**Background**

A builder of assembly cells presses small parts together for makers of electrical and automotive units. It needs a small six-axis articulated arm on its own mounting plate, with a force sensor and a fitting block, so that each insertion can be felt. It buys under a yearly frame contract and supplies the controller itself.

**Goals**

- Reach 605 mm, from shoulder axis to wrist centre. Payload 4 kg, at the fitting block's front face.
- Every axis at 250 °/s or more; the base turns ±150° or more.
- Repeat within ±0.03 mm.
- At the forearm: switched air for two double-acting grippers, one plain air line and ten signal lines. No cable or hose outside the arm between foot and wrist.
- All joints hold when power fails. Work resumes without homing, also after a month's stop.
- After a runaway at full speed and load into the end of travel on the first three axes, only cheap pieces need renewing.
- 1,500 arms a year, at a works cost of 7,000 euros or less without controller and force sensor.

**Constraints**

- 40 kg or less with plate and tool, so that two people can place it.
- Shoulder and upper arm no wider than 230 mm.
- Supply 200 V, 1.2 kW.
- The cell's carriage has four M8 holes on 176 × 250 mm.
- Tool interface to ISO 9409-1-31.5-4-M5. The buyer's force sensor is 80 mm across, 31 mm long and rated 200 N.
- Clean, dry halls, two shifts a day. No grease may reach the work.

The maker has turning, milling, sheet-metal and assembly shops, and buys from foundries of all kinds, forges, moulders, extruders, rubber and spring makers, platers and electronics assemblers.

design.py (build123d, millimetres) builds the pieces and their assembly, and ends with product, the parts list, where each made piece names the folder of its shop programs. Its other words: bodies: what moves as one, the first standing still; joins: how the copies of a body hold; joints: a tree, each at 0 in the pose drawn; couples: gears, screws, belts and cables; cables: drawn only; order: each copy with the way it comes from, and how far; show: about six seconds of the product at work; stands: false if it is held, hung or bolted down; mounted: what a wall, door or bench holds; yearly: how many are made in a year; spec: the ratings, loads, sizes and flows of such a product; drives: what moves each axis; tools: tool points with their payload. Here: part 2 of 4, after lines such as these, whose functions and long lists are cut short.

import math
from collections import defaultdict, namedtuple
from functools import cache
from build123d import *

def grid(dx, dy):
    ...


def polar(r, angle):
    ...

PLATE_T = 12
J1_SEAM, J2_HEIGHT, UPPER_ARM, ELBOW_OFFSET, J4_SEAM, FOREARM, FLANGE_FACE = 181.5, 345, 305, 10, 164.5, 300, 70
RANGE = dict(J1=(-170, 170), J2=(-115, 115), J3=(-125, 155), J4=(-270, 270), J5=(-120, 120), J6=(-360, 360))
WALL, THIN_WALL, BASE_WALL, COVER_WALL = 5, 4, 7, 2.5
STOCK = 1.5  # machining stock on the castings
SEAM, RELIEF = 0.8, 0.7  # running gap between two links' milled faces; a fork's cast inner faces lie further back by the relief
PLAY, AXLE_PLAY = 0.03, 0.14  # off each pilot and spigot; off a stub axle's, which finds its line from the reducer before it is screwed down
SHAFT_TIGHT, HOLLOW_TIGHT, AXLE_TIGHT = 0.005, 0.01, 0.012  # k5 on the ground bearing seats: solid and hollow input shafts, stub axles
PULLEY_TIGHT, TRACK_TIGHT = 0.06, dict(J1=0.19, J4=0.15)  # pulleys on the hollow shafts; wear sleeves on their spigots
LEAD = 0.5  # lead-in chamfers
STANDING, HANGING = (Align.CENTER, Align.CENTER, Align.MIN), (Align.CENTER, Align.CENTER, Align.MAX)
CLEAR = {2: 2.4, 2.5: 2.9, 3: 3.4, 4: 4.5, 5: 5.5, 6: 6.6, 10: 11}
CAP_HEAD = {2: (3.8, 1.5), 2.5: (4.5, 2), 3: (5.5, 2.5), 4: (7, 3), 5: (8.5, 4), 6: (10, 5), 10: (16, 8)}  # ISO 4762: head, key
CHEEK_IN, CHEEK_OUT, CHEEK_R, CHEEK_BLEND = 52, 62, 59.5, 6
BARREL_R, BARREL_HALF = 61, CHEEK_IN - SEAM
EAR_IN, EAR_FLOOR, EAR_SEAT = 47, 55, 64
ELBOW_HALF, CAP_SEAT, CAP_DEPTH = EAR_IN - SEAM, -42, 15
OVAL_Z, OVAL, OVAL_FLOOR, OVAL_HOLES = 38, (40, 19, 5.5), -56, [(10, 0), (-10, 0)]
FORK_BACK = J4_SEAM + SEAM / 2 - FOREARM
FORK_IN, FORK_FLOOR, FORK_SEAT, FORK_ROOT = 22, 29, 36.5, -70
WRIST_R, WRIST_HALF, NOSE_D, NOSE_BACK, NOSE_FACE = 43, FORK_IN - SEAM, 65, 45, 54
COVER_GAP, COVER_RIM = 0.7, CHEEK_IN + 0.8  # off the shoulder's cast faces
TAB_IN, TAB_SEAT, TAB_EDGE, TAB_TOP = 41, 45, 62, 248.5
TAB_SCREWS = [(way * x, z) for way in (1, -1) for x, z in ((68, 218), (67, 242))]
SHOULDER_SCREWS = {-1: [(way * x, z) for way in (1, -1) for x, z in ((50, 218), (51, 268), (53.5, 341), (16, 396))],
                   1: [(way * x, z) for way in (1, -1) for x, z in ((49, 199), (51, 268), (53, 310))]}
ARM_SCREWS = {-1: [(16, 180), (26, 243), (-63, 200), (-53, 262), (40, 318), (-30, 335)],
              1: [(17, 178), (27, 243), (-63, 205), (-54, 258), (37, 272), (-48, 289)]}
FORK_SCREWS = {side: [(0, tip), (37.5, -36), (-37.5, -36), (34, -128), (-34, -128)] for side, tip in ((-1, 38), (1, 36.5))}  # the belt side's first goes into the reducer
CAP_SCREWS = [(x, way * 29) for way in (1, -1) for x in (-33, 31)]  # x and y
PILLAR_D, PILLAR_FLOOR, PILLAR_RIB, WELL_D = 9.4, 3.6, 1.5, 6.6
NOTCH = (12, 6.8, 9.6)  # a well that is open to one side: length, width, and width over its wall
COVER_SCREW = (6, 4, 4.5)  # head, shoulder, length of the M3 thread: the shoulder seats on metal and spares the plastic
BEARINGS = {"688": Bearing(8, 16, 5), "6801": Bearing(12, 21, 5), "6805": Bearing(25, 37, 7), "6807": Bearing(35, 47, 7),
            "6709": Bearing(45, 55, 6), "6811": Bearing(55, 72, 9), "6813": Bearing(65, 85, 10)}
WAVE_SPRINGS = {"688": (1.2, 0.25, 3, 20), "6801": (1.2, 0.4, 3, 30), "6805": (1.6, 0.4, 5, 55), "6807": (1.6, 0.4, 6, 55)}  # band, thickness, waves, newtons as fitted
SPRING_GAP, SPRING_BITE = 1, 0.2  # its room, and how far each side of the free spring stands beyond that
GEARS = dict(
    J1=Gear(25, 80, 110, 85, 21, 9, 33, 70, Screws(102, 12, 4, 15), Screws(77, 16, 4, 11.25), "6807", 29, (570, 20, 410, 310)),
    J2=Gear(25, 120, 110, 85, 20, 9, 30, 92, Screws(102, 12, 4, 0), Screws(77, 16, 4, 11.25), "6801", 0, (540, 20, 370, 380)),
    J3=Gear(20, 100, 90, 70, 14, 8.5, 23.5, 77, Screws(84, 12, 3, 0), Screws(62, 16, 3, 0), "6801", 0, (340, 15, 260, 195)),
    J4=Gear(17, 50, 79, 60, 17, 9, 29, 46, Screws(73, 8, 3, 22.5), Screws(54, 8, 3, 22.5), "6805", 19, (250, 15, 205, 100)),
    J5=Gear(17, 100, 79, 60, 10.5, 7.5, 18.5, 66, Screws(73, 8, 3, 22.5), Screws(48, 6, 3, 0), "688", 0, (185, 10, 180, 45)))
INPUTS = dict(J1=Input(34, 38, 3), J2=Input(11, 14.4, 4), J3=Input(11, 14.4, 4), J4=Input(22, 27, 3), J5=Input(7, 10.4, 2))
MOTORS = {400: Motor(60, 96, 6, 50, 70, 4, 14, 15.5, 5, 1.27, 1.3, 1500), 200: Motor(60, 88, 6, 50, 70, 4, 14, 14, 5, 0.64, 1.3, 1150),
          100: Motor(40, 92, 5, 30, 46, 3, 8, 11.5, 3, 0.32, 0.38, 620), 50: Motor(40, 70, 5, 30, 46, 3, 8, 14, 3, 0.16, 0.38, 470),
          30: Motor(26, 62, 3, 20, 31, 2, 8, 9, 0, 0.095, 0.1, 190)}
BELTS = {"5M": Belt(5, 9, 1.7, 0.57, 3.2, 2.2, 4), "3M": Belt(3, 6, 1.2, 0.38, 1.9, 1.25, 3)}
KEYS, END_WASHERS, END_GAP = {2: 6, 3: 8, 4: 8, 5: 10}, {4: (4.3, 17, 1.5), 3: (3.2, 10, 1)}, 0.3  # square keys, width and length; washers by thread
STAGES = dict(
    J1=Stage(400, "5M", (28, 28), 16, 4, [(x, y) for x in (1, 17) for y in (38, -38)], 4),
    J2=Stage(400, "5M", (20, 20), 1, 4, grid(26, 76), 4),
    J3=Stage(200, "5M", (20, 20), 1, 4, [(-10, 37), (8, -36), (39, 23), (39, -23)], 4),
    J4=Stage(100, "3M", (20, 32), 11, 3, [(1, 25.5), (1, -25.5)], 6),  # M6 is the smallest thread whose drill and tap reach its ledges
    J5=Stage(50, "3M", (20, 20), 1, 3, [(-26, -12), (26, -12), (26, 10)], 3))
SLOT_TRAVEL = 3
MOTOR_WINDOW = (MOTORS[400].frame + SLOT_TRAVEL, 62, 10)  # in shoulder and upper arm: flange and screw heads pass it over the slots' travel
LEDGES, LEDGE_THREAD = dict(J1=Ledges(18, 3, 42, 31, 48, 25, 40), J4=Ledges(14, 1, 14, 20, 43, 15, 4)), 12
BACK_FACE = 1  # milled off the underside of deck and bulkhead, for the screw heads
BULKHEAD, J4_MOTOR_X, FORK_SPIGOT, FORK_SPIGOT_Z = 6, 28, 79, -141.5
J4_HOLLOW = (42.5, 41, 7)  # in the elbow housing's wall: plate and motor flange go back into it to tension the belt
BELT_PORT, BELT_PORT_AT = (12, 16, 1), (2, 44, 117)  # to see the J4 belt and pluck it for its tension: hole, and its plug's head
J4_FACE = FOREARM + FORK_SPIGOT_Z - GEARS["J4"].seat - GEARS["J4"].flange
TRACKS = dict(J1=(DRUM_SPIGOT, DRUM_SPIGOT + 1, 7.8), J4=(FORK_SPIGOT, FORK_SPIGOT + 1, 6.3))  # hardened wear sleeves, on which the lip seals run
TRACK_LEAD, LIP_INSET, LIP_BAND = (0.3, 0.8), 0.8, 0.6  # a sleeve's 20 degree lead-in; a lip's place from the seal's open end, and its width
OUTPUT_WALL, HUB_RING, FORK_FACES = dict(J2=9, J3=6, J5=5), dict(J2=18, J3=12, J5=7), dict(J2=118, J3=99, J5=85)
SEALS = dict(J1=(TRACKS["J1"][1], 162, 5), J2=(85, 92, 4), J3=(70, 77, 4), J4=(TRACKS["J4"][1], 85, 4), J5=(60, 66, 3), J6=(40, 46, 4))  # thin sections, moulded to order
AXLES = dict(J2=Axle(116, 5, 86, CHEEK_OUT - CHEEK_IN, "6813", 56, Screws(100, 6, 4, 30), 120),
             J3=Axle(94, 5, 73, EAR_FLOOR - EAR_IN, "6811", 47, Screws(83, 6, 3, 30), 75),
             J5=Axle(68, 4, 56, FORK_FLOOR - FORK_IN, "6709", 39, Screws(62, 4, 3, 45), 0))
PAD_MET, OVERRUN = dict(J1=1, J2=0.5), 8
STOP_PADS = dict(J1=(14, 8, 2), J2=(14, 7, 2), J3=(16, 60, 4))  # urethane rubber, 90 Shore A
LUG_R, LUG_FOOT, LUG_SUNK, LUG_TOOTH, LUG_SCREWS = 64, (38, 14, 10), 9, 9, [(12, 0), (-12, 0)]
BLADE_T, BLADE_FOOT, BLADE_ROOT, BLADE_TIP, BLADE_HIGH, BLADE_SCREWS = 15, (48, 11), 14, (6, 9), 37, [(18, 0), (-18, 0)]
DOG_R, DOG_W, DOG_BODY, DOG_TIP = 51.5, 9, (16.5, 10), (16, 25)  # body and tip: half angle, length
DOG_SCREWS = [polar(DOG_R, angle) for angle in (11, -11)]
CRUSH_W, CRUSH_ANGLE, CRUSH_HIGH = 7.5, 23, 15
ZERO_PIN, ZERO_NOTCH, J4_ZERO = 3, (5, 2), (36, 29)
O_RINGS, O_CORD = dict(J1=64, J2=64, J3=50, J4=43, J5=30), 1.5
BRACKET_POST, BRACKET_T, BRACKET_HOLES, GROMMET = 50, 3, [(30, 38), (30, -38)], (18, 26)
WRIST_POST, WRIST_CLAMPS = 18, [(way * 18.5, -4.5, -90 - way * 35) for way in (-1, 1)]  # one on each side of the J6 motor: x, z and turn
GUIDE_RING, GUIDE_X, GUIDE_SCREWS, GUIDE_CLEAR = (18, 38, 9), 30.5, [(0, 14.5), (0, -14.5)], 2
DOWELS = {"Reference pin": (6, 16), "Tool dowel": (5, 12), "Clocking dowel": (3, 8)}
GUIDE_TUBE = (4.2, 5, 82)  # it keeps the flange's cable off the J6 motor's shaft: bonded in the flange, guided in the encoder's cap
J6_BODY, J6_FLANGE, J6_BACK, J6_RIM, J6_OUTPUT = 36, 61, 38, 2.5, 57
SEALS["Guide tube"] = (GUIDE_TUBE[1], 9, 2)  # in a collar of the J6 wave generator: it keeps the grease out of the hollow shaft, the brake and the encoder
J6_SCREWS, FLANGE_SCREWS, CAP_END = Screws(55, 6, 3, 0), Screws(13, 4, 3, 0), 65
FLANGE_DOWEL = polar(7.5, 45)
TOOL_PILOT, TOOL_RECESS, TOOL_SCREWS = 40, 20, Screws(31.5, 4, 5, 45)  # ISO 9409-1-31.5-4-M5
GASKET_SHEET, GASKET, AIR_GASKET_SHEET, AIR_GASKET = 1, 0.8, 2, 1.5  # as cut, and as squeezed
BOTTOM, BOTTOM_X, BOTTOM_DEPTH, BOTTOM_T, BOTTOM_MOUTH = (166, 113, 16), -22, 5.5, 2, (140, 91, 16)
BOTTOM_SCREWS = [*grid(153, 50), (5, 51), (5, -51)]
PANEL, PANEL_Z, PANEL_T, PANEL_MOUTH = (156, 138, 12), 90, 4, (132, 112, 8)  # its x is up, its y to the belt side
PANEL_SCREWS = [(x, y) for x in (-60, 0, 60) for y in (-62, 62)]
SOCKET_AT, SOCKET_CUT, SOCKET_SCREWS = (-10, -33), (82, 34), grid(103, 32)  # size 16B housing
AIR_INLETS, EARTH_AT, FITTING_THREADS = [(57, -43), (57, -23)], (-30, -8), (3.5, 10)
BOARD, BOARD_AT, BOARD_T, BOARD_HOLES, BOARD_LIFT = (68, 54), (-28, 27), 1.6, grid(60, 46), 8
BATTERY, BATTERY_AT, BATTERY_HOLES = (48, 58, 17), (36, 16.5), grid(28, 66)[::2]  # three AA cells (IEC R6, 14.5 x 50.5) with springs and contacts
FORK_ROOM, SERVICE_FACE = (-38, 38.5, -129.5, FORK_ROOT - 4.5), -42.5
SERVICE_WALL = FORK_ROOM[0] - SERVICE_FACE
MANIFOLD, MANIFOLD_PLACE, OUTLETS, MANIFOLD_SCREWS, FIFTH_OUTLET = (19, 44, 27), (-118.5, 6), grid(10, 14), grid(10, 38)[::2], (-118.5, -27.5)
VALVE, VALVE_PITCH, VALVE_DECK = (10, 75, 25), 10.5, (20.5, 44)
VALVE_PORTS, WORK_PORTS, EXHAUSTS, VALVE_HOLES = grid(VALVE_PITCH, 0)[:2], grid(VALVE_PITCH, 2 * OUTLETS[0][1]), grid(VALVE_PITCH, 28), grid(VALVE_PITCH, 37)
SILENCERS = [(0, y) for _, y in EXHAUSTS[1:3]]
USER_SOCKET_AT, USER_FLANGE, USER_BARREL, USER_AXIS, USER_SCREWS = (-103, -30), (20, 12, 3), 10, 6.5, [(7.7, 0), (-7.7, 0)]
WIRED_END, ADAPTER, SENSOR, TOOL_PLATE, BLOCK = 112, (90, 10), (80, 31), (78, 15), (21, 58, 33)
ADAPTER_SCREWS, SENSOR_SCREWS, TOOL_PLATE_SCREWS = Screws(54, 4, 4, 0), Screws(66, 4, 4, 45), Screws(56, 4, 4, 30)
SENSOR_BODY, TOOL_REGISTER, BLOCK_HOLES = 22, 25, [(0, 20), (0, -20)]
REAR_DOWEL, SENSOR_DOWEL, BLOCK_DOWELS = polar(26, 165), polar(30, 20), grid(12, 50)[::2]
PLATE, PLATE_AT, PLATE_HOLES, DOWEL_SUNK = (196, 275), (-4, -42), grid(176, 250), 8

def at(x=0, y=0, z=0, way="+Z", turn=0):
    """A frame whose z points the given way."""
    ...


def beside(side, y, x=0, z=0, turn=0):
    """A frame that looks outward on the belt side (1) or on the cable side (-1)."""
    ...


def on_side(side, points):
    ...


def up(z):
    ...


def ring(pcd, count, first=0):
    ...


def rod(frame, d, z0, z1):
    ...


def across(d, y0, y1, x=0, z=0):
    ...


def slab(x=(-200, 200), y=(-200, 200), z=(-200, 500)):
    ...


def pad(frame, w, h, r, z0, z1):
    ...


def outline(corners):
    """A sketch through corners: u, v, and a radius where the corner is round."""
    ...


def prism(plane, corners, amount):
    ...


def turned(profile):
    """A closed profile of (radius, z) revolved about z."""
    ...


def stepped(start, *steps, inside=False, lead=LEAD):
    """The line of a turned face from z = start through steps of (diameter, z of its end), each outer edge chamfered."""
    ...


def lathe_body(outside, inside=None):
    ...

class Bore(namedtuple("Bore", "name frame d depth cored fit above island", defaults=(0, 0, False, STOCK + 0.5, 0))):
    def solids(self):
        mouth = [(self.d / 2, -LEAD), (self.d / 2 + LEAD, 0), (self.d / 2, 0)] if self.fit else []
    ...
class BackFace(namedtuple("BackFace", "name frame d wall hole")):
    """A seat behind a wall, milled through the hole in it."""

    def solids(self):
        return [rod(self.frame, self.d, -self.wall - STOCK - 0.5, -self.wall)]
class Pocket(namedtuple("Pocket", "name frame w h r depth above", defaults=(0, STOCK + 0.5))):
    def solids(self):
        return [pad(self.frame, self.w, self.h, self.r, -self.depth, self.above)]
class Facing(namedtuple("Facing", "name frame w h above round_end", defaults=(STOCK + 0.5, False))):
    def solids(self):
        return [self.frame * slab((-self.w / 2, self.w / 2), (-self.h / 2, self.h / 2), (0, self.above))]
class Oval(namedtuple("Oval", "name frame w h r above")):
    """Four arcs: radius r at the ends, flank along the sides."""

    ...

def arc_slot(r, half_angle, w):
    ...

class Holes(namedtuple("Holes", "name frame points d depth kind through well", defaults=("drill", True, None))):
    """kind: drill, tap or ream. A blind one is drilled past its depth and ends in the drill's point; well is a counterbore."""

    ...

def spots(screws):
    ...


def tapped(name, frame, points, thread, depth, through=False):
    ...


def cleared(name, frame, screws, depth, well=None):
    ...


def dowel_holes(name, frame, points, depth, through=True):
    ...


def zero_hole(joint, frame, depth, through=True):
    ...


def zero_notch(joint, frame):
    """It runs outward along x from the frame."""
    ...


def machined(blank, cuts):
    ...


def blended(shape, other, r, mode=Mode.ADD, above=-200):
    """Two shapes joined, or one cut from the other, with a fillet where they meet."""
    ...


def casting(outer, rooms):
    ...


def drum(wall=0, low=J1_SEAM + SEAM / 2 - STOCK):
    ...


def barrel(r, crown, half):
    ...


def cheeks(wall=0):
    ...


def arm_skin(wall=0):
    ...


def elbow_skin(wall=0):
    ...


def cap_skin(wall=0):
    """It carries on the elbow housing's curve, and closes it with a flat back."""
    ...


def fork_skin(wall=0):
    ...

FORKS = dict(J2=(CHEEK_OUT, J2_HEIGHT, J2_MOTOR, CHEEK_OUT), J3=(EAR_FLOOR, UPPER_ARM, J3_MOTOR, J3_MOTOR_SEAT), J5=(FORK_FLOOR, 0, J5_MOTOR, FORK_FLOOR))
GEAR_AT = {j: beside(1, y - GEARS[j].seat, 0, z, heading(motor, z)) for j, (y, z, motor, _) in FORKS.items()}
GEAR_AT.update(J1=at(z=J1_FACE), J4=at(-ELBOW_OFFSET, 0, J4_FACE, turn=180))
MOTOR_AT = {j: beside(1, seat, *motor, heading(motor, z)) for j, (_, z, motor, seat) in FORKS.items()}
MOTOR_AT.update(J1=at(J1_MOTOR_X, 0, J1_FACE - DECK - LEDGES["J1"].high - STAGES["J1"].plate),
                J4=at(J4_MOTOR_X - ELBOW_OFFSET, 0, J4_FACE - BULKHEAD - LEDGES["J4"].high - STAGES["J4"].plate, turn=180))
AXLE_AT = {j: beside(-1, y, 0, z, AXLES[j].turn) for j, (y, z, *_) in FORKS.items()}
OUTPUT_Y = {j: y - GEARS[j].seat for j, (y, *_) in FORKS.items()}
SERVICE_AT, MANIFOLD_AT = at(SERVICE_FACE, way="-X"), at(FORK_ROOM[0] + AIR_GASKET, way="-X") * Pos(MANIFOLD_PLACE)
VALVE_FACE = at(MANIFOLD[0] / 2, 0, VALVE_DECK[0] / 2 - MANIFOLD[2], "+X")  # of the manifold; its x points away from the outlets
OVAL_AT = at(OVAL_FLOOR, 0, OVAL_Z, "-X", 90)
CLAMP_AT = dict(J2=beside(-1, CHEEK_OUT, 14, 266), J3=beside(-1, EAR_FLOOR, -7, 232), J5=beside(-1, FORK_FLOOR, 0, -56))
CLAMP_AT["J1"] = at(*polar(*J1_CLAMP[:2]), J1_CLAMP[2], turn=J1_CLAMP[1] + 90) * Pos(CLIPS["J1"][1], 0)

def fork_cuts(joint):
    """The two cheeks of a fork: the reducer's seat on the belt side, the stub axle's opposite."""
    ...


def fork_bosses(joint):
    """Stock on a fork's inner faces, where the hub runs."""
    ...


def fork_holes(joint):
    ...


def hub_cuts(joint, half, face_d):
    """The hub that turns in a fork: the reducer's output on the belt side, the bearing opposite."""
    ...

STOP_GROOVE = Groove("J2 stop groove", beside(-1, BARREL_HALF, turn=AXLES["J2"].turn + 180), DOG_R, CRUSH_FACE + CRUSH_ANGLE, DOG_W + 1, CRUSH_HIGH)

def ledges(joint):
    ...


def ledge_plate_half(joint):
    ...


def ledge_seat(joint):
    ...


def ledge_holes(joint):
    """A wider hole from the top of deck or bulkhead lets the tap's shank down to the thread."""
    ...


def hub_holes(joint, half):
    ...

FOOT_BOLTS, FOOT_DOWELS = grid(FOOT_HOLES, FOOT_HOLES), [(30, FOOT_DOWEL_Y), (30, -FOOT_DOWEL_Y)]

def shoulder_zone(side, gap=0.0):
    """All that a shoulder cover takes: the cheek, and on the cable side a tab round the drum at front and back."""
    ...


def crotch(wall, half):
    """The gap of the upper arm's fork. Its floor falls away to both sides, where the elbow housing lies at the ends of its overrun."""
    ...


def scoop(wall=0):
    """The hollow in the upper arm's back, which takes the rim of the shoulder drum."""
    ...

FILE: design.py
@cache
def upper_arm_form():
    face, floor, half = EAR_SEAT + STOCK, EAR_FLOOR + STOCK, BARREL_HALF + STOCK
    with BuildPart() as outer:
        add(blended(barrel(BARREL_R + 1, 2, half), arm_skin() & slab(y=(-face, face)), 2))
    inner, ring_back = OUTPUT_Y["J2"] - OUTPUT_WALL["J2"] - STOCK, HUB_RING["J2"] - BARREL_HALF
    with BuildPart() as room:
        add(arm_skin(WALL))
        add([across(116, inner, 60), across(122, ring_back, -60)], mode=Mode.SUBTRACT)
        add([across(109, ring_back, inner), *hub_holes("J2", half)])
        add([across(20, -45, 40, way * 48, -28) for way in (1, -1)], mode=Mode.SUBTRACT)  # ribs from hub to hub
        add([crotch(THIN_WALL, floor), scoop(THIN_WALL)], mode=Mode.SUBTRACT)
        add([slab(y=(EAR_IN, floor), z=(123, 300)), across(16, -54, 54, -16, 207)], mode=Mode.SUBTRACT)  # motor wall, and a rib from ear to ear
        add([across(13, side * 50, side * face, x, z) for side, points in ((1, ARM_SCREWS[1]), (-1, ARM_SCREWS[-1][:4])) for x, z in points], mode=Mode.SUBTRACT)
        add([rod(MOTOR_AT["J3"] * Pos(*p), 12, -8, STOCK) for p in STAGES["J3"].slots], mode=Mode.SUBTRACT)
        add([pad(MOTOR_AT["J3"], *MOTOR_WINDOW, -8.8, 10), rod(MOTOR_AT["J3"], 61.8, -15, 0)])
    return outer.part, [room.part, crotch(0, EAR_IN + RELIEF).cut(*fork_bosses("J3")).fuse(*fork_holes("J3")), scoop()]


UPPER_ARM_CUTS = [
    *[Facing("cover seat", beside(side, EAR_SEAT, -10, 233, -90 * side), 252, 136, round_end=True) for side in (1, -1)],
    Bore("J3 reducer seat", beside(1, EAR_FLOOR, 0, UPPER_ARM), GEARS["J3"].outer + 1, cored=70, above=10),
    Bore("J3 stub axle seat", AXLE_AT["J3"], AXLES["J3"].flange + 1.5, cored=66, above=10),
    Pocket("clamp seat", CLAMP_AT["J3"] * Pos(-9, 0), 40, 22, 11),
    *[Bore("motor plate boss", MOTOR_AT["J3"] * Pos(*p), 16, above=5) for p in STAGES["J3"].slots],
    tapped("cover screws", beside(1, EAR_SEAT), on_side(1, ARM_SCREWS[1]), 3, 6),
    tapped("cover screws", beside(-1, EAR_SEAT), ARM_SCREWS[-1][:4], 3, 6),
    zero_hole("J3", AXLE_AT["J3"], AXLES["J3"].cheek), STOP_GROOVE,
    *fork_cuts("J3"), *hub_cuts("J2", BARREL_HALF, 2 * BARREL_R + 8)]
J3_PLATE_HOLES = [tapped("J3 motor plate", MOTOR_AT["J3"], STAGES["J3"].slots, 4, 7)]


def make_upper_arm():
    return machined(casting(*upper_arm_form()), UPPER_ARM_CUTS + J3_PLATE_HOLES)


@cache
def elbow_housing_form():
    half, axis, gear = ELBOW_HALF + STOCK, at(-ELBOW_OFFSET), GEARS["J4"]
    with BuildPart() as outer:
        add(elbow_skin())
        add([(beside(side, 0) * turned([(0, 32), (49.6, 32), (49, half), (0, half)])) & slab(z=(CAP_SEAT - 1, 60)) for side in (1, -1)])
    with BuildPart() as room:
        add(elbow_skin(THIN_WALL) & slab(z=(-60, J4_FACE - BULKHEAD)))
        add(pad(MOTOR_AT["J4"], *J4_HOLLOW, -15, STAGES["J4"].plate + 1))
        add([across(78, OUTPUT_Y["J3"] - OUTPUT_WALL["J3"] - STOCK, 60), across(102, HUB_RING["J3"] - ELBOW_HALF, -60), *ledges("J4")], mode=Mode.SUBTRACT)
        add([pad(at(x, y, turn=math.degrees(math.atan2(y, x))) * Pos(8, 0), 25, 9, 4.5, -50, CAP_SEAT + 12) for x, y in CAP_SCREWS], mode=Mode.SUBTRACT)
        add([pad(OVAL_AT, OVAL[0] + 6, OVAL[1] + 4, 11, -3.5, 5), *[rod(OVAL_AT * Pos(*p), 9, -11, 0) for p in OVAL_HOLES]], mode=Mode.SUBTRACT)
        add([pad(at(x, way="+Y"), 22, 20, 4, -50, 50) for x in (-56, 52)], mode=Mode.SUBTRACT)  # ribs from hub to hub
        add([*hub_holes("J3", half), rod(axis, 38, 110, 150), rod(axis, SEALS["J4"][1] - 2 * STOCK, J4_FACE + 2 + STOCK, J4_SEAM + 20)])
    return outer.part, [room.part]


ELBOW_MOUTH = at(-ELBOW_OFFSET, 0, J4_SEAM - SEAM / 2)
ELBOW_HOUSING_CUTS = [
    Facing("cap seat", at(z=CAP_SEAT, way="-Z"), 104, 104),
    tapped("cap screws", at(z=CAP_SEAT, way="-Z"), CAP_SCREWS, 3, 6),
    Facing("J4 seam", ELBOW_MOUTH, 104, 104),
    Bore("J4 seal seat", ELBOW_MOUTH, SEALS["J4"][1], SEALS["J4"][2] + 0.5, 80, True),
    Bore("bulkhead", GEAR_AT["J4"] * up(2), 66, cored=38),
    Bore("J4 reducer pilot", GEAR_AT["J4"] * up(2), GEARS["J4"].inner, 2, 38, True, 0.5),
    cleared("J4 reducer screws", GEAR_AT["J4"], GEARS["J4"].inner_screws, BULKHEAD),
    BackFace("seat of the J4 reducer screws", GEAR_AT["J4"], 60.5, BULKHEAD - BACK_FACE, 38),
    ledge_seat("J4"), zero_notch("J4", ELBOW_MOUTH * Pos(J4_ZERO)),
    Bore("seat of the belt port's plug", at(*BELT_PORT_AT, "+Y"), BELT_PORT[1] + 0.5, above=3),
    Bore("belt port", at(*BELT_PORT_AT, "+Y"), BELT_PORT[0], THIN_WALL),
    *hub_cuts("J3", ELBOW_HALF, 104),
    Oval("oval seat", OVAL_AT, *OVAL, 4),
    tapped("oval seat", OVAL_AT, OVAL_HOLES, 4, 6)]


def make_elbow_housing():
    return machined(casting(*elbow_housing_form()), ELBOW_HOUSING_CUTS + ledge_holes("J4"))


J5_PLATE_SEATS = [Pocket("motor plate seat", MOTOR_AT["J5"] * Pos(6, 0), 57, 45, 5.5, 0, 8),
                  Pocket("seat of its rear lug", MOTOR_AT["J5"] * Pos(STAGES["J5"].slots[0]) * Pos(3.5, 0), 22, 12, 5.5, 0, 8)]


@cache
def forearm_form():
    face, floor, (x0, x1, z0, z1) = FORK_SEAT + STOCK, FORK_FLOOR + STOCK, FORK_ROOM
    with BuildPart() as outer:
        add(fork_skin() & slab(y=(-face, face), z=(FORK_BACK - STOCK, 60)))
        add(rod(at(), FORK_SPIGOT + 2 * STOCK, FORK_SPIGOT_Z - STOCK, FORK_BACK - 0.5))
    with BuildPart() as room:
        add(pad(beside(-1, 0, (x0 + x1) / 2, (z0 + z1) / 2), x1 - x0, z1 - z0, 5, -FORK_IN - 1, face + 10))
        add(pad(beside(-1, 0, x0 + 10, (z0 + z1) / 2), 20, z1 - z0, 2, -FORK_IN - 1, face + 10))  # tighter corners for manifold and coupler
        add([across(9, -24, -60, x, z) for x, z in FORK_SCREWS[-1][3:]], mode=Mode.SUBTRACT)
        add(pad(beside(1, 0, x0 + 17, z0 + 12), 34, 24, 2, 0, MANIFOLD_PLACE[1] + MANIFOLD[1] / 2 + 1))  # niche for the manifold's end
        add(pad(MANIFOLD_AT * VALVE_FACE * at(4, 0, GASKET + VALVE[2] / 2 + 1, "+Y"), VALVE_DECK[0] + 11, VALVE[2] + 5, 3, 0, face + 10))  # window for the valves
        add([rod(at(), 40, FORK_SPIGOT_Z - 20, z0 + 2), pad(MOTOR_AT["J5"], 45, 43, 7, -8, 12)])
        add([pad(beside(side, floor, 0, -52), 48, 70, 6, 0, 18) for side in (1, -1)])
        add([pad(seat.frame, seat.w - 2 * STOCK, seat.h - 2 * STOCK, 4, STOCK, 20) for seat in J5_PLATE_SEATS])
        add([across(d, side * floor, side * (floor + 18)) for side, d in ((1, GEARS["J5"].outer - 2), (-1, 67))])
    with BuildPart() as gap:
        for way in (1, -1):  # reliefs for the wrist's nose at both ends of its swing
            add(pad(Rot(0, way * (RANGE["J5"][1] + 0.5), 0) * Pos(-7 * way, 0), NOSE_D + 17, NOSE_D + 3, NOSE_D, 25, 85))
        add(across(2 * NOSE_BACK - 1, -40, 40), mode=Mode.SUBTRACT)
        add(pad(at(0, 0, 0, "+X"), -2 * FORK_ROOT, 2 * (FORK_IN + RELIEF), 7, -65, 65))
        add(fork_bosses("J5"), mode=Mode.SUBTRACT)
        add(fork_holes("J5"))
    return outer.part, [room.part, gap.part]


FORK_END = at(z=FORK_SPIGOT_Z, way="-Z")
FOREARM_CUTS = [
    *[Facing("cover seat", beside(side, FORK_SEAT, 0, FORK_BACK + 92), 100, 185, 5) for side in (1, -1)],
    Bore("J5 reducer seat", beside(1, FORK_FLOOR), GEARS["J5"].outer + 0.6, cored=50, above=8),
    Bore("J5 stub axle seat", AXLE_AT["J5"], AXLES["J5"].flange + 2, cored=46, above=8),
    *J5_PLATE_SEATS,
    Pocket("clamp seat", CLAMP_AT["J5"] * Pos(-4, 0), 30, 22, 11),
    tapped("J5 motor plate", MOTOR_AT["J5"], STAGES["J5"].slots[:1], 3, 6, True),
    tapped("J5 motor plate, in the fork's root", MOTOR_AT["J5"], STAGES["J5"].slots[1:], 3, 6),
    *[tapped("cover screws", beside(side, FORK_SEAT), on_side(side, FORK_SCREWS[side][side > 0:]), 3, 6.5) for side in (1, -1)],
    *fork_cuts("J5"), zero_hole("J5", AXLE_AT["J5"], AXLES["J5"].cheek),
    Bore("J4 output face", FORK_END, FORK_SPIGOT + 6, cored=40),
    Bore("seal spigot and seam", FORK_END, 128, FORK_BACK - FORK_SPIGOT_Z, fit=True, island=FORK_SPIGOT),
    zero_notch("J4", at(*J4_ZERO, FORK_BACK, "-Z")),
    Bore("J4 output pilot", FORK_END, GEARS["J4"].pilot, 5, 40, True),
    tapped("J4 output screws", FORK_END, spots(GEARS["J4"].outer_screws), 3, 8),
    Pocket("service face", SERVICE_AT * Pos(-110, -7), 41, 78, 7.5, 0, 3),
    Holes("air outlets", SERVICE_AT * Pos(MANIFOLD_PLACE), OUTLETS, CLEAR[5], SERVICE_WALL),
    Holes("manifold screws", SERVICE_AT * Pos(MANIFOLD_PLACE), MANIFOLD_SCREWS, CLEAR[3], SERVICE_WALL),
    tapped("silencers", SERVICE_AT * Pos(MANIFOLD_PLACE), SILENCERS, 5, SERVICE_WALL, True),
    tapped("straight air line", SERVICE_AT, [FIFTH_OUTLET], 5, SERVICE_WALL, True),
    Holes("user socket's lead", SERVICE_AT, [USER_SOCKET_AT], 7, SERVICE_WALL),
    tapped("user socket", SERVICE_AT * Pos(USER_SOCKET_AT), USER_SCREWS, 2, SERVICE_WALL, True)]


def make_forearm():
    return machined(casting(*forearm_form()), FOREARM_CUTS)


@cache
def wrist_body_form():
    half, inner, ring_back = WRIST_HALF + STOCK, OUTPUT_Y["J5"] - OUTPUT_WALL["J5"], HUB_RING["J5"] - WRIST_HALF
    with BuildPart() as outer:
        add(barrel(WRIST_R, 1, half))
        cheek = prism(Plane.YZ.offset(-40), [(WRIST_HALF - 0.2, 0), (50, 0), (50, NOSE_BACK + 1), (WRIST_HALF - 0.2, NOSE_BACK)], 80)
        add(rod(at(turn=90), NOSE_D, 15, NOSE_FACE + STOCK).cut(cheek, Rot(0, 0, 180) * cheek))
    with BuildPart() as room:
        add(at(way="+Y") * turned([(0, ring_back), (WRIST_R - 4.5, ring_back, 3), (WRIST_R - 4.5, inner - 1, 3), (0, inner - 1)]))
        add([*hub_holes("J5", half), rod(at(), J6_BODY - 2 * STOCK, 30, NOSE_FACE + 20), rod(at(), MOTORS[30].frame + 2, 25, 31)])
    return outer.part, [room.part]


WRIST_BODY_CUTS = [
    *hub_cuts("J5", WRIST_HALF, 2 * WRIST_R + 1),
    tapped("posts of the harness clamps", beside(1, OUTPUT_Y["J5"]), on_side(1, [place[:2] for place in WRIST_CLAMPS]), 3, OUTPUT_WALL["J5"] + STOCK, True),
    Bore("nose face", at(z=NOSE_FACE), NOSE_D + 4, cored=J6_BODY - 2 * STOCK),
    Bore("J6 reducer pilot", at(z=NOSE_FACE), J6_BODY, 23, J6_BODY - 2 * STOCK, True),
    tapped("J6 reducer screws", at(z=NOSE_FACE), spots(J6_SCREWS), 3, 7.5)]


def make_wrist_body():
    return machined(casting(*wrist_body_form()), WRIST_BODY_CUTS)


# ================================================================ moulded covers
def pillar(frame, outward):
    """A screw pillar with its rib to the wall."""
    with BuildPart() as part:
        with BuildSketch():
            with Locations((10, 0)):
                Rectangle(20, PILLAR_RIB)
        extrude(amount=40, taper=-1)
        Cone(PILLAR_D / 2, PILLAR_D / 2 + 0.7, 41, align=STANDING)
    return frame * Rot(0, 0, outward) * part.part.solid()


def well(frame):
    r, top = COVER_SCREW[1] / 2 + 0.2, 45
    return frame * turned([(0, 0), (r, 0), (r + 0.06, PILLAR_FLOOR), (WELL_D / 2, PILLAR_FLOOR), (WELL_D / 2 + top * math.tan(math.radians(0.8)), top), (0, top)])


def notch(frame, wide):
    with BuildPart() as part:
        with BuildSketch():
            SlotCenterPoint((NOTCH[0] / 2, 0), (0, 0), wide)
        extrude(amount=30, taper=-1)
    return frame * part.part.solid()


Cover = namedtuple("Cover", "skin room zone screws")  # screws: the frame of each pillar's foot, and the way to its wall


def cover(form):
    with BuildPart() as part:
        add(form.skin & form.zone)
        add(form.room.cut(*[pillar(*screw) for screw in form.screws]), mode=Mode.SUBTRACT)
        add([well(frame) for frame, _ in form.screws], mode=Mode.SUBTRACT)
    return part.part


def side_screws(side, points, seat, axis_z, middle=0, axle=None):
    """Pillars stand on the seat, or on the stub axle's flange where that lies under them."""
    out = []
    for x, z in points:
        on_axle = axle and side < 0 and math.hypot(x, z - axis_z) < AXLES[axle].flange / 2
        y = FORKS[axle][0] + AXLES[axle].thick if on_axle else seat
        out.append((beside(side, y, x, z), math.degrees(math.atan2(-side * (z - axis_z), x) if z > axis_z else math.atan2(0, x - middle))))
    return out


COVER_SCREWS = {
    **{("shoulder", s): side_screws(s, SHOULDER_SCREWS[s], CHEEK_OUT, J2_HEIGHT, axle="J2") + side_screws(s, TAB_SCREWS * (s < 0), TAB_SEAT, J2_HEIGHT) for s in (1, -1)},
    **{("upper arm", s): side_screws(s, ARM_SCREWS[s], EAR_SEAT, UPPER_ARM, -10, "J3") for s in (1, -1)},
    **{("forearm", s): side_screws(s, FORK_SCREWS[s], FORK_SEAT, 0) for s in (1, -1)},
    ("elbow", 0): [(at(x, y, CAP_SEAT, "-Z"), math.degrees(math.atan2(-y, x))) for x, y in CAP_SCREWS]}


@cache
def shoulder_cover_form(side):
    beyond = slab(y=(side * COVER_RIM, side * 130))
    skin, room = (drum(wall, 170).fuse(cheeks(wall) & beyond) for wall in (0, COVER_WALL))
    return Cover(skin, room, shoulder_zone(side), COVER_SCREWS["shoulder", side])


@cache
def arm_cover_form(side):
    screws = COVER_SCREWS["upper arm", side]
    feet = [frame * turned([(0, 0), (4.45, 0), (4.6, 6), (0, 6)]) for frame, _ in screws if abs(frame.position.Y) < EAR_SEAT - 1]
    zone = slab((-110, 90), (side * EAR_SEAT, side * 120), (80, 390))
    return Cover(arm_skin(), arm_skin(COVER_WALL), zone.fuse(*feet) if feet else zone, screws)


@cache
def fork_cover_form(side):
    def ahead(z):
        return prism(Plane.YZ.offset(-60), [(side * 20, z - 0.5), (side * 70, z + 1), (side * 70, 60), (side * 20, 60)], 120)
    zone, screws = slab((-75, 75), (side * FORK_SEAT, side * 90), (-165, 75)), COVER_SCREWS["forearm", side]
    rear = [frame * Rot(0, 0, 90 * side) for frame, _ in screws[-2:]]  # the wells of the two rear screws run out at the J4 seam
    skin = (fork_skin() & ahead(FORK_BACK)).cut(*[notch(frame * up(PILLAR_FLOOR), NOTCH[1]) for frame in rear])
    room = (fork_skin(COVER_WALL) & ahead(FORK_BACK + COVER_WALL + 0.3)).cut(*[notch(frame, NOTCH[2]) for frame in rear])
    return Cover(skin, room, zone, screws)


@cache
def elbow_cap_form():
    return Cover(cap_skin(), cap_skin(COVER_WALL), slab((-75, 75), (-75, 75), (CAP_SEAT, CAP_SEAT - 50)), COVER_SCREWS["elbow", 0])


def make_shoulder_belt_cover():
    return cover(shoulder_cover_form(1))

def make_shoulder_cable_cover():
    return cover(shoulder_cover_form(-1))


def make_upper_arm_belt_cover():
    return cover(arm_cover_form(1))


def make_upper_arm_cable_cover():
    return cover(arm_cover_form(-1))


def make_forearm_belt_cover():
    return cover(fork_cover_form(1))


def make_forearm_cable_cover():
    return cover(fork_cover_form(-1))


def make_elbow_cap():
    return cover(elbow_cap_form())


# ================================================================ turned pieces: outer line, inner line, then holes and flats
def turned_piece(profile, cuts=()):
    return machined(lathe_body(*profile), cuts)


def axle_end(joint):
    return -AXLES[joint].cheek - SEAM - BEARINGS[AXLES[joint].bearing].width


def axle_profile(joint):
    axle, end = AXLES[joint], axle_end(joint)
    bearing = BEARINGS[axle.bearing]
    return (stepped(end, (bearing.bore + AXLE_TIGHT, end + bearing.width), (bearing.bore + 3, 0.5 - axle.cheek), (axle.pilot - AXLE_PLAY, 0), (axle.flange, axle.thick)),
            stepped(end, (axle.bore, axle.thick), inside=True, lead=1))


def axle_cuts(joint):
    axle = AXLES[joint]
    face = up(axle.thick)
    cuts = [cleared("fixing screws", face, axle.screws, axle.thick), Holes("zero pin", face, [(axle.screws.pcd / 2, 0)], CLEAR[axle.screws.thread], axle.thick)]
    if joint == "J2":
        cuts.append(Holes("stop dog screws", face * Rot(0, 0, 180), DOG_SCREWS, CLEAR[5], axle.thick))
    if joint != "J5":
        feet = [(AXLE_AT[joint].inverse() * frame).position for frame, _ in COVER_SCREWS[{"J2": "shoulder", "J3": "upper arm"}[joint], -1]]
        cuts.append(tapped("cover screws", face, [(p.X, p.Y) for p in feet if math.hypot(p.X, p.Y) < axle.flange / 2], 3, axle.thick, True))
    return cuts


def make_stub_axle(joint):
    return turned_piece(axle_profile(joint), axle_cuts(joint))


def span(joint):
    """Over the input shaft's two bearings. In a hollow reducer the collar is sunk, to clear the cable sleeve."""
    return GEARS[joint].length - (2 if GEARS[joint].hollow else 0)


def shaft_d(joint):
    return BEARINGS[GEARS[joint].bearing].bore


def seat_d(joint):
    return shaft_d(joint) + (HOLLOW_TIGHT if GEARS[joint].hollow else SHAFT_TIGHT)


def belt_of(joint):
    return BELTS[STAGES[joint].belt]


def pulley_length(joint):
    return STAGES[joint].boss + belt_of(joint).width + 1


def belt_middle(joint):
    return STAGES[joint].boss + (belt_of(joint).width + 1) / 2


def washer_seat(joint):
    """In a pulley on a solid input shaft."""
    return pulley_length(joint) - END_WASHERS[belt_of(joint).end_screw][2] - 0.5


def shaft_end(joint):
    return span(joint) + (pulley_length(joint) if GEARS[joint].hollow else washer_seat(joint) - END_GAP)


def shaft_profile(joint):
    d, end, hollow = shaft_d(joint), shaft_end(joint), GEARS[joint].hollow
    return (stepped(-1.5, (d + 2.4, 0), (seat_d(joint), span(joint) - 0.3), (INPUTS[joint].stub + (PULLEY_TIGHT if hollow else -PLAY), end), lead=0.3),
            stepped(-1.5, (hollow, end), inside=True, lead=0.3) if hollow else None)


def end_key_at(d, end, key):
    return at(d / 2, 0, end - KEYS[key] / 2, "+X")


def end_cuts(d, end, key, thread):
    """A shaft's end for a pulley: a keyway that runs out, and the end screw's hole."""
    return [Pocket("pulley keyway", end_key_at(d, end + key / 2, key), KEYS[key] + key, key, key / 2, key / 2, 0.2), tapped("end screw", up(end), [(0, 0)], thread, 2 * thread + 2)]


def shaft_cuts(joint):
    stub, _, key = INPUTS[joint]
    cuts = [Pocket("wave generator keyway", at(shaft_d(joint) / 2, 0, span(joint) / 2, "+X"), KEYS[key], key, key / 2, key / 2, 0.2)]
    return cuts if GEARS[joint].hollow else cuts + end_cuts(stub, shaft_end(joint), key, belt_of(joint).end_screw)


def make_input_shaft(joint):
    return turned_piece(shaft_profile(joint), shaft_cuts(joint))


def keyway_top(d, key):
    return (d + key) / 2 + 0.1


def hub_keyway(d, key):
    return slab((0, keyway_top(d, key)), (-key / 2, key / 2))


def tip_r(belt, teeth):
    return teeth * belt.pitch / (2 * math.pi) - belt.cord


def toothed(belt, teeth):
    with BuildSketch() as sketch:
        Circle(tip_r(belt, teeth))
        with PolarLocations(tip_r(belt, teeth) - belt.groove_depth + belt.groove, teeth):
            SlotOverall(2 * belt.groove, belt.groove, mode=Mode.SUBTRACT)
    return sketch.sketch


def pulley_name(joint):
    return f"Reducer pulley {STAGES[joint].belt} {STAGES[joint].teeth[1]}T"


def pulley_bore(joint):
    stub, end = INPUTS[joint].stub, pulley_length(joint)
    steps = [(stub, end)] if GEARS[joint].hollow else [(stub, washer_seat(joint)), (END_WASHERS[belt_of(joint).end_screw][1] + 1, end)]
    return stepped(0, *steps, inside=True, lead=0.3)


def pulley_outside(joint):
    """It clears the teeth, and chamfers the end over which the belt slides on."""
    boss, r, end = (INPUTS[joint].boss / 2, STAGES[joint].boss), tip_r(belt_of(joint), STAGES[joint].teeth[1]), pulley_length(joint)
    return [(boss[0], 0), boss, (r + 0.3, boss[1]), (r + 0.3, end - LEAD - 0.3), (r - LEAD, end)]


def make_reducer_pulley(joint):
    stage, belt, (stub, boss, key) = STAGES[joint], belt_of(joint), INPUTS[joint]
    with BuildPart() as part:
        extrude(up(stage.boss) * toothed(belt, stage.teeth[1]), belt.width + 1)
        Cylinder(boss / 2, stage.boss, align=STANDING)
        add(lathe_body(pulley_outside(joint), pulley_bore(joint)), mode=Mode.INTERSECT)
        if not GEARS[joint].hollow:
            add(hub_keyway(stub, key), mode=Mode.SUBTRACT)
    return part.part


def sleeve_profile(joint):
    gear = GEARS[joint]
    end = -gear.length - pulley_length(joint) - 1
    return stepped(end, (gear.hollow - 0.8, 0), (gear.pilot + 0.08, 2), lead=0.3), stepped(end, (gear.hollow - 3, 2), inside=True)


def make_cable_sleeve(joint):
    return turned_piece(sleeve_profile(joint))


GUIDE_PROFILE = (stepped(0, GUIDE_RING[1:]), stepped(0, GUIDE_RING[::2], inside=True, lead=1))
GUIDE_FLAT = Facing("flat for the motor's flange", at(MOTORS[100].frame / 2 + 0.2 - GUIDE_X, 0, GUIDE_RING[2] / 2, "-X", 90), GUIDE_RING[1], GUIDE_RING[2] + 2, 10)
GUIDE_HOLES = [Holes("fixing screws", up(GUIDE_RING[2]), GUIDE_SCREWS, CLEAR[3], GUIDE_RING[2])]


def make_cable_guide():
    return turned_piece(GUIDE_PROFILE, [GUIDE_FLAT, *GUIDE_HOLES])


CAP_PROFILE = (stepped(NOSE_FACE + 0.2, (NOSE_D, CAP_END), lead=0.8),
               stepped(NOSE_FACE + 0.2, (J6_FLANGE, NOSE_FACE + J6_RIM), (SEALS["J6"][1], CAP_END), inside=True, lead=0.3))
CAP_CUTS = [cleared("J6 reducer screws", up(CAP_END), J6_SCREWS, CAP_END - NOSE_FACE - J6_RIM, (6, 3.5)),
            Holes("J6 zero", up(CAP_END), [polar(J6_SCREWS.pcd / 2, 30)], ZERO_PIN, 4, "ream", False)]
FLANGE_WEB, TUBE_SEAT = J6_OUTPUT + 3.5, GUIDE_TUBE[1] + 0.1
FLANGE_PROFILE = (stepped(J6_OUTPUT - 2, (8 - PLAY, J6_OUTPUT), (TOOL_PILOT, FLANGE_FACE)),
                  [(TUBE_SEAT / 2, J6_OUTPUT - 2), (TUBE_SEAT / 2, FLANGE_WEB), (TOOL_RECESS / 2, FLANGE_WEB),
                   (TOOL_RECESS / 2, FLANGE_FACE - LEAD), (TOOL_RECESS / 2 + LEAD, FLANGE_FACE)])
FLANGE_CUTS = [tapped("tool screws", up(FLANGE_FACE), spots(TOOL_SCREWS), 5, 8), Holes("tool dowel", up(FLANGE_FACE), [(TOOL_SCREWS.pcd / 2, 0)], 5, 7, "ream", False),
               cleared("J6 output screws", up(FLANGE_WEB), FLANGE_SCREWS, FLANGE_WEB - J6_OUTPUT),
               dowel_holes("J6 output dowel", up(FLANGE_WEB), [FLANGE_DOWEL], FLANGE_WEB - J6_OUTPUT)]


def spacer_profile(d, thick):
    """A disc of the tool: a spigot behind, a recess in front."""
    return (stepped(-2, (TOOL_REGISTER - PLAY, 0), (d, thick), lead=0.8), stepped(-2, (18, thick - 2.5), (TOOL_REGISTER, thick), inside=True))


ADAPTER_CUTS = [cleared("wired flange screws", up(ADAPTER[1]), ADAPTER_SCREWS, ADAPTER[1], (8, 4.5)),
                tapped("sensor screws", up(ADAPTER[1]), spots(SENSOR_SCREWS), 4, ADAPTER[1], True),
                dowel_holes("dowels", up(ADAPTER[1]), [REAR_DOWEL, SENSOR_DOWEL], ADAPTER[1])]
TOOL_PLATE_CUTS = [cleared("sensor screws", up(TOOL_PLATE[1]), TOOL_PLATE_SCREWS, TOOL_PLATE[1], (8, 5)),
                   tapped("block screws", up(TOOL_PLATE[1]), BLOCK_HOLES, 4, 8),
                   dowel_holes("dowels", up(TOOL_PLATE[1]), [REAR_DOWEL, *BLOCK_DOWELS], TOOL_PLATE[1])]


def make_wrist_cap():
    return turned_piece(CAP_PROFILE, CAP_CUTS)


def make_tool_flange():
    return turned_piece(FLANGE_PROFILE, FLANGE_CUTS)


def make_sensor_adapter():
    return turned_piece(spacer_profile(*ADAPTER), ADAPTER_CUTS)


def make_tool_plate():
    return turned_piece(spacer_profile(*TOOL_PLATE), TOOL_PLATE_CUTS)


# ================================================================ milled pieces
BLOCK_CUTS = [Holes("fixing screws", up(BLOCK[2]), BLOCK_HOLES, CLEAR[4], BLOCK[2], well=(8, BLOCK[2] - 9)),
              Holes("dowels, slip fit", at(way="-Z"), [(x, -y) for x, y in BLOCK_DOWELS], 3.1, 5, through=False)]
GALLERY_AT, CROSS_AT = at(OUTLETS[0][0], -MANIFOLD[1] / 2, VALVE_FACE.position.Z, "-Y"), at(OUTLETS[0][0], 0, -MANIFOLD[2], "-Z")


def air_way(name, ports, mouths):
    """Holes down from the valves' ports, and holes from the outlet face that meet them."""
    down, back = MANIFOLD[0] / 2 - mouths[0][0], max(x for x, _ in ports) - VALVE_FACE.position.Z
    return [Holes(f"{name}, ports", VALVE_FACE, ports, 2, down, through=False), Holes(f"{name}, passages", at(), mouths, 2.5, back + 1.2, through=False)]


# Each valve has five ports in a row: exhaust, outlet, supply, outlet, exhaust. The exhausts lead to the silencers in the forearm's wall.
MANIFOLD_CUTS = [tapped("outlets", at(), OUTLETS, 5, 5.5), *air_way("near valve", WORK_PORTS[1:3], OUTLETS[::3]), *air_way("far valve", WORK_PORTS[::3], OUTLETS[1:3]),
                 *air_way("exhausts", EXHAUSTS, SILENCERS), Holes("supply gallery", GALLERY_AT, [(0, 0)], 3, MANIFOLD[1] / 2 + 1.5, through=False),
                 tapped("supply port", GALLERY_AT, [(0, 0)], 5, 4), Holes("valve supply ports", VALVE_FACE, VALVE_PORTS, 2, MANIFOLD[0] / 2 - OUTLETS[0][0], through=False),
                 tapped("valve screws", VALVE_FACE, VALVE_HOLES, 2, 5), tapped("fixing screws", at(), MANIFOLD_SCREWS, 3, 5),
                 Holes("cross gallery", CROSS_AT, [(0, 0)], 2.5, (VALVE_DECK[0] + VALVE_PITCH) / 2 + 1.2, through=False), tapped("gallery plug", CROSS_AT, [(0, 0)], 3, 3.8)]
LUG_CUTS = [Holes("fixing screws", up(LUG_FOOT[2]), LUG_SCREWS, CLEAR[5], LUG_FOOT[2], well=(9.5, 5.2))]
BLADE_CUTS = [Holes("fixing screws", at(0, BLADE_FOOT[1], BLADE_T / 2, "+Y"), BLADE_SCREWS, CLEAR[6], BLADE_FOOT[1])]
DOG_CUTS = [tapped("fixing screws", at(), DOG_SCREWS, 5, 8.5)]


def lug_outlines():
    """Foot and tooth. The tooth's faces lie flat on the blade's pads when they meet."""
    (long, wide, _), apart = LUG_FOOT, math.radians(180 - RANGE["J1"][1] - PAD_MET["J1"])
    padded = (BLADE_TIP[0] / 2 + STOP_PADS["J1"][2]) / math.cos(apart)
    with BuildSketch() as foot_sketch:
        SlotOverall(long, wide)
    return foot_sketch.sketch.face(), outline([(way * ((LUG_R + y) * math.tan(apart) - padded), y) for way, y in grid(2, wide)])


def make_stop_lug():
    foot_outline, tooth_outline = lug_outlines()
    with BuildPart() as part:
        extrude(foot_outline, LUG_FOOT[2], dir=(0, 0, 1))
        extrude(tooth_outline, LUG_FOOT[2] + LUG_TOOTH, dir=(0, 0, 1))
    return machined(part.part, LUG_CUTS)


def stop_blade_flat():
    (long, high), (tip, tip_high) = BLADE_FOOT, BLADE_TIP
    side = [(long / 2, 0, 1), (long / 2, high, 1), (BLADE_ROOT / 2, high, 3), (tip / 2, BLADE_HIGH - tip_high - 0.5), (tip / 2, BLADE_HIGH, 1)]
    return outline(side + [(-c[0], *c[1:]) for c in side[::-1]])


def make_stop_blade():
    return plate(stop_blade_flat(), BLADE_T, BLADE_CUTS)


def crush_block_flat():
    """An arc from its padded face to the groove's round end. It is narrower than the groove, so that it can swell."""
    with BuildSketch() as sketch:
        add(arc_slot(DOG_R, CRUSH_ANGLE, STOP_GROOVE.w - 0.1))
        Circle(DOG_R + CRUSH_W / 2, mode=Mode.INTERSECT)
        Circle(DOG_R - CRUSH_W / 2, mode=Mode.SUBTRACT)
        Rectangle(4 * DOG_R, DOG_R, align=(Align.CENTER, Align.MAX), mode=Mode.SUBTRACT)
    return sketch.sketch


def make_crush_block():
    return plate(crush_block_flat(), CRUSH_HIGH)


def dog_outlines():
    """Body and tip."""
    body = arc_slot(DOG_R, DOG_BODY[0], DOG_W)
    return body, (body & outline([(0, 0), polar(2 * DOG_R, -DOG_TIP[0]), polar(2 * DOG_R, DOG_TIP[0])])).face()


def make_stop_dog():
    body, tip = dog_outlines()
    with BuildPart() as part:
        extrude(body, DOG_BODY[1], dir=(0, 0, -1))
        extrude(tip, DOG_TIP[1], dir=(0, 0, -1))
    return machined(part.part, DOG_CUTS)


def make_fitting_block():
    with BuildPart() as part:
        Box(*BLOCK, align=STANDING)
    return machined(part.part, BLOCK_CUTS)


def make_valve_manifold():
    with BuildPart() as part:
        Box(*MANIFOLD, align=HANGING)
    return machined(part.part, MANIFOLD_CUTS)


# ================================================================ plates, gaskets and board
def motor_holes(watts):
    return ring(MOTORS[watts].pcd, 4, 45)


def motor_plate_flat(joint):
    stage = STAGES[joint]
    motor = MOTORS[stage.watts]
    half, ear = motor.frame / 2, motor.thread + 2
    with BuildSketch() as sketch:
        RectangleRounded(motor.frame, motor.frame, motor.frame / 6)
        if joint in LEDGES:
            with Locations((LEDGES[joint].x, 0)):
                RectangleRounded(LEDGES[joint].long, 2 * ledge_plate_half(joint), ear - 1)
        else:
            for x, y in stage.slots:
                with Locations((x - math.copysign(5, x), y) if abs(x) > abs(y) else (x, y - math.copysign(5, y))):
                    RectangleRounded(2 * ear + (12 if abs(x) > abs(y) else 2), 2 * ear + (-1 if abs(x) > abs(y) else 9), ear - 1)
        if joint == "J4":  # the horns for the cable guide
            bore, outside, _ = GUIDE_RING
            RectangleRounded(GUIDE_X + 4, motor.frame, 3, align=(Align.MIN, Align.CENTER))
            with Locations((GUIDE_X - bore / 2 - GUIDE_CLEAR - 1 + outside / 2, 0)):
                SlotOverall(outside, bore + 2 * GUIDE_CLEAR, mode=Mode.SUBTRACT)
        Circle(min(motor.pilot / 2 + 0.15, half), mode=Mode.SUBTRACT)
        with Locations(*stage.slots):  # the slots tension the belt
            SlotOverall(CLEAR[stage.screw] + SLOT_TRAVEL, CLEAR[stage.screw], mode=Mode.SUBTRACT)
    return sketch.sketch


def motor_plate_cuts(joint):
    stage = STAGES[joint]
    cuts = [tapped("motor screws", up(stage.plate), motor_holes(stage.watts), MOTORS[stage.watts].thread, stage.plate, True)]
    return cuts + [tapped("cable guide", at(GUIDE_X, 0, stage.plate), GUIDE_SCREWS, 3, stage.plate, True)] * (joint == "J4")


def plate(flat, thick, cuts=()):
    with BuildPart() as part:
        extrude(flat, thick)
    return machined(part.part, cuts)


def make_motor_plate(joint):
    return plate(motor_plate_flat(joint), STAGES[joint].plate, motor_plate_cuts(joint))


def lid_flat(size, screws, mouth=None, hole=CLEAR[4]):
    with BuildSketch() as sketch:
        RectangleRounded(*size)
        with Locations(*screws):
            Circle(hole / 2, mode=Mode.SUBTRACT)
        if mouth:
            RectangleRounded(*mouth, mode=Mode.SUBTRACT)
    return sketch.sketch


def connector_plate_flat():
    with BuildSketch() as sketch:
        add(lid_flat(PANEL, PANEL_SCREWS))
        with Locations(SOCKET_AT):
            RectangleRounded(*SOCKET_CUT, 3, mode=Mode.SUBTRACT)
    return sketch.sketch


def mounting_plate_flat():
    with BuildSketch() as sketch:
        with Locations(PLATE_AT):
            RectangleRounded(*PLATE, 2)
    return sketch.sketch


PANEL_CUTS = [tapped("main socket", Pos(*SOCKET_AT, PANEL_T), SOCKET_SCREWS, 4, PANEL_T, True), tapped("air inlets", up(PANEL_T), AIR_INLETS, 5, PANEL_T, True),
              tapped("earth screw", up(PANEL_T), [EARTH_AT], 4, PANEL_T, True), tapped("board spacers", Pos(*BOARD_AT, PANEL_T), BOARD_HOLES, 3, PANEL_T, True),
              tapped("battery holder", Pos(*BATTERY_AT, PANEL_T), on_side(1, BATTERY_HOLES), 3, PANEL_T, True)]
PLATE_CUTS = [tapped("foot bolts", up(PLATE_T), FOOT_BOLTS, 10, PLATE_T, True), Holes("carriage bolts", Pos(*PLATE_AT, PLATE_T), PLATE_HOLES, 9, PLATE_T)]
PLATE_DOWELS = [Holes("reference pins", up(PLATE_T), FOOT_DOWELS, 6, DOWEL_SUNK, "ream", False)]


def make_connector_plate():
    return plate(connector_plate_flat(), PANEL_T, PANEL_CUTS)


def make_connector_gasket():
    return plate(lid_flat(PANEL, PANEL_SCREWS, PANEL_MOUTH), GASKET_SHEET)


def make_bottom_plate():
    return plate(lid_flat(BOTTOM, BOTTOM_SCREWS), BOTTOM_T)


def make_bottom_gasket():
    return plate(lid_flat(BOTTOM, BOTTOM_SCREWS, BOTTOM_MOUTH), GASKET_SHEET)


# Each air gasket's outline and sheet, and its holes by diameter.
AIR_GASKETS = {"Manifold gasket": (MANIFOLD[:2], AIR_GASKET_SHEET, {5: OUTLETS, 4: SILENCERS, CLEAR[3]: MANIFOLD_SCREWS}),
               "Valve gasket": (VALVE_DECK, GASKET_SHEET, {2.5: WORK_PORTS + EXHAUSTS + VALVE_PORTS, CLEAR[2]: VALVE_HOLES})}


def make_air_gasket(name):
    size, sheet, holes = AIR_GASKETS[name]
    with BuildPart() as part:
        with BuildSketch():
            RectangleRounded(*size, 2)
            for d, points in holes.items():
                with Locations(*points):
                    Circle(d / 2, mode=Mode.SUBTRACT)
        extrude(amount=sheet)
    return part.part


def stop_pad_corners(joint):
    """That of J2 has a round end, as its groove has."""
    long, wide, _ = STOP_PADS[joint]
    return [(x, y, wide / 2 - 0.1 if joint == "J2" and x > 0 else 1) for x, y in grid(long, wide)]


def make_stop_pad(joint):
    return plate(outline(stop_pad_corners(joint)), STOP_PADS[joint][2])


def harness_bracket_flat():
    x, y = BRACKET_HOLES[0]
    with BuildSketch() as sketch:
        with Locations((x, 0)):
            RectangleRounded(14, 2 * y + 14, 6)
        with Locations((x / 2 - 8, 0)):
            RectangleRounded(x + 22, 40, 12)
        Circle(GROMMET[1] / 2, mode=Mode.SUBTRACT)
        Rectangle(25, 6, align=(Align.MAX, Align.CENTER), mode=Mode.SUBTRACT)  # the cables go in one by one
        with Locations(*BRACKET_HOLES):
            Circle(CLEAR[4] / 2, mode=Mode.SUBTRACT)
    return sketch.sketch


def make_harness_bracket():
    return plate(harness_bracket_flat(), BRACKET_T)


def make_mounting_plate():
    return plate(mounting_plate_flat(), PLATE_T, PLATE_CUTS + PLATE_DOWELS)


def make_junction_board():
    with BuildPart() as part:
        Box(*BOARD, BOARD_T, align=STANDING)
        with Locations(*BOARD_HOLES):
            Hole(3.2 / 2)
    return part.part


# ================================================================ bought parts
def make_ring(bore, outside, width):
    with BuildPart() as part:
        Cylinder(outside / 2, width, align=STANDING)
        Hole(bore / 2)
    return part.part


def make_screw(standard, d, length):
    head, key = CAP_HEAD[d]
    with BuildPart() as part:
        add(lathe_body(stepped(-length, (d, 0), lead=0.12 * d)[:2] + [(d / 2, 0)]))
        if standard == "ISO4762":
            top = d
            add(turned([(0, 0), (head / 2, 0), (head / 2, 0.9 * d), (0.45 * head, d), (0, d)]))
        elif standard == "ISO7380":
            top, key = 0.55 * d, key - 0.5
            add(turned([(0, 0), (0.95 * d, 0), (0.95 * d, 0.08 * d), (0.75 * d, 0.38 * d), (0.42 * d, top), (0, top)]))
        else:
            top, key = 0, d / 2
        with BuildSketch(Plane.XY.offset(top)):
            RegularPolygon(key / 2, 6, major_radius=False)
        extrude(amount=-0.45 * d, mode=Mode.SUBTRACT)
    return part.part


def make_cover_screw():
    head, shoulder, length = COVER_SCREW
    with BuildPart() as part:
        add(lathe_body(stepped(-PILLAR_FLOOR - length, (3, -PILLAR_FLOOR), (shoulder, 0), (head, 3), lead=0.1)))
        with BuildSketch(Plane.XY.offset(3)):
            RegularPolygon(1, 6, major_radius=False)
        extrude(amount=-1.5, mode=Mode.SUBTRACT)
    return part.part


def make_dowel(d, length):
    return turned_piece([stepped(0, (d, length), lead=0.4)])


def dowel_seat(point, z):
    """A bought unit's radial slot for a clocking dowel, in its face at z: the pilot alone centres it."""
    wide = DOWELS["Clocking dowel"][0] + PLAY
    return pad(at(*point, z, turn=math.degrees(math.atan2(point[1], point[0]))), wide + 1, wide, wide, -5, 5)


def make_diamond_pin(d, length):
    """Relieved toward its mate, so that it only clocks the base."""
    with BuildPart() as part:
        add(lathe_body(stepped(0, (d + 0.02, DOWEL_SUNK), (d - 0.01, length), lead=0.4)))
        with BuildSketch(Plane.XY.offset(DOWEL_SUNK - 0.5)):
            Circle(d)
            Polygon((0.7 * d, 0), (0, 0.4 * d), (-0.7 * d, 0), (0, -0.4 * d), mode=Mode.SUBTRACT)
        extrude(amount=length, mode=Mode.SUBTRACT)
    return part.part


def make_key(wide):
    with BuildPart() as part:
        with BuildSketch():
            SlotOverall(KEYS[wide], wide)
        extrude(amount=wide / 2, both=True)
    return part.part


def make_bearing_ring(name, inner):
    """The outer ring carries the balls, and a rubbing seal on each side. Those of the input shafts shut the grease in the reducers."""
    bore, outside, width = BEARINGS[name]
    land, pitch_r, ball_r = bore + 0.32 * (outside - bore), (bore + outside) / 4, (outside - bore) / 7
    with BuildPart() as part:
        if inner:
            add(make_ring(bore, land, width))
        else:
            add(make_ring(bore + 0.68 * (outside - bore), outside, width))
            add([up(z) * make_ring(land + 0.04, outside - 1, 0.6) for z in (0.2, width - 0.8)])
        with Locations(up(width / 2)):  # the race, and the row of balls as one ring
            Torus(pitch_r, ball_r + PLAY * inner, mode=Mode.SUBTRACT if inner else Mode.ADD)
    return part.part


def make_wave_spring(name):
    (band, thick, waves, _), outer = WAVE_SPRINGS[name], BEARINGS[name].outside / 2 - 0.1
    middle, count = (SPRING_GAP - thick) / 2, 8 * waves
    wave = [(360 * k / count, middle + (middle + SPRING_BITE) * math.cos(k * math.pi / 4)) for k in range(count)]
    edges = [Edge.make_spline([Vector(*polar(r, angle), z) for angle, z in wave], periodic=True) for r in (outer - band, outer)]
    with BuildPart() as part:
        add(Solid.extrude(Face.make_surface_from_curves(*edges), (0, 0, thick)))
    return part.part


def make_wear_sleeve(joint):
    bore, outside, width = TRACKS[joint]
    inner, outer, (drop, long) = (bore - TRACK_TIGHT[joint]) / 2, outside / 2, TRACK_LEAD
    with BuildPart() as part:
        add(turned([(inner, 0), (outer, 0), (outer, width - long), (outer - drop, width), (inner, width)]))
    return part.part


def make_lip_seal(joint):
    # as fitted; free, its lip is tighter and its rim larger
    r, outer, width = SEALS[joint][0] / 2, SEALS[joint][1] / 2, SEALS[joint][2]
    lip, wall = LIP_INSET - width, min(0.8, (outer - r) / 3.5)
    with BuildPart() as part:
        add(turned([(r + 0.75 * wall, 0), (outer, 0), (outer, -width), (outer - wall, -width), (outer - wall, -wall), (r + 1.5 * wall, -wall), (r + wall, lip), (r, lip), (r, lip + LIP_BAND)]))
    return part.part


def make_o_ring(bore):
    with BuildPart() as part:
        Torus((bore + O_CORD) / 2, O_CORD / 2)
    return part.part


def race(joint, grown=0.0):
    """The track of the crossed rollers between a reducer's two rings."""
    gear = GEARS[joint]
    r, z, a = gear.inner / 2, gear.seat + gear.flange / 2 - 1.5, gear.flange / 4 + grown
    return turned([(r - a, z), (r, z - a), (r + a, z), (r, z + a)])


def cup_r(joint):
    screws = GEARS[joint].inner_screws
    return screws.pcd / 2 - screws.thread - 1
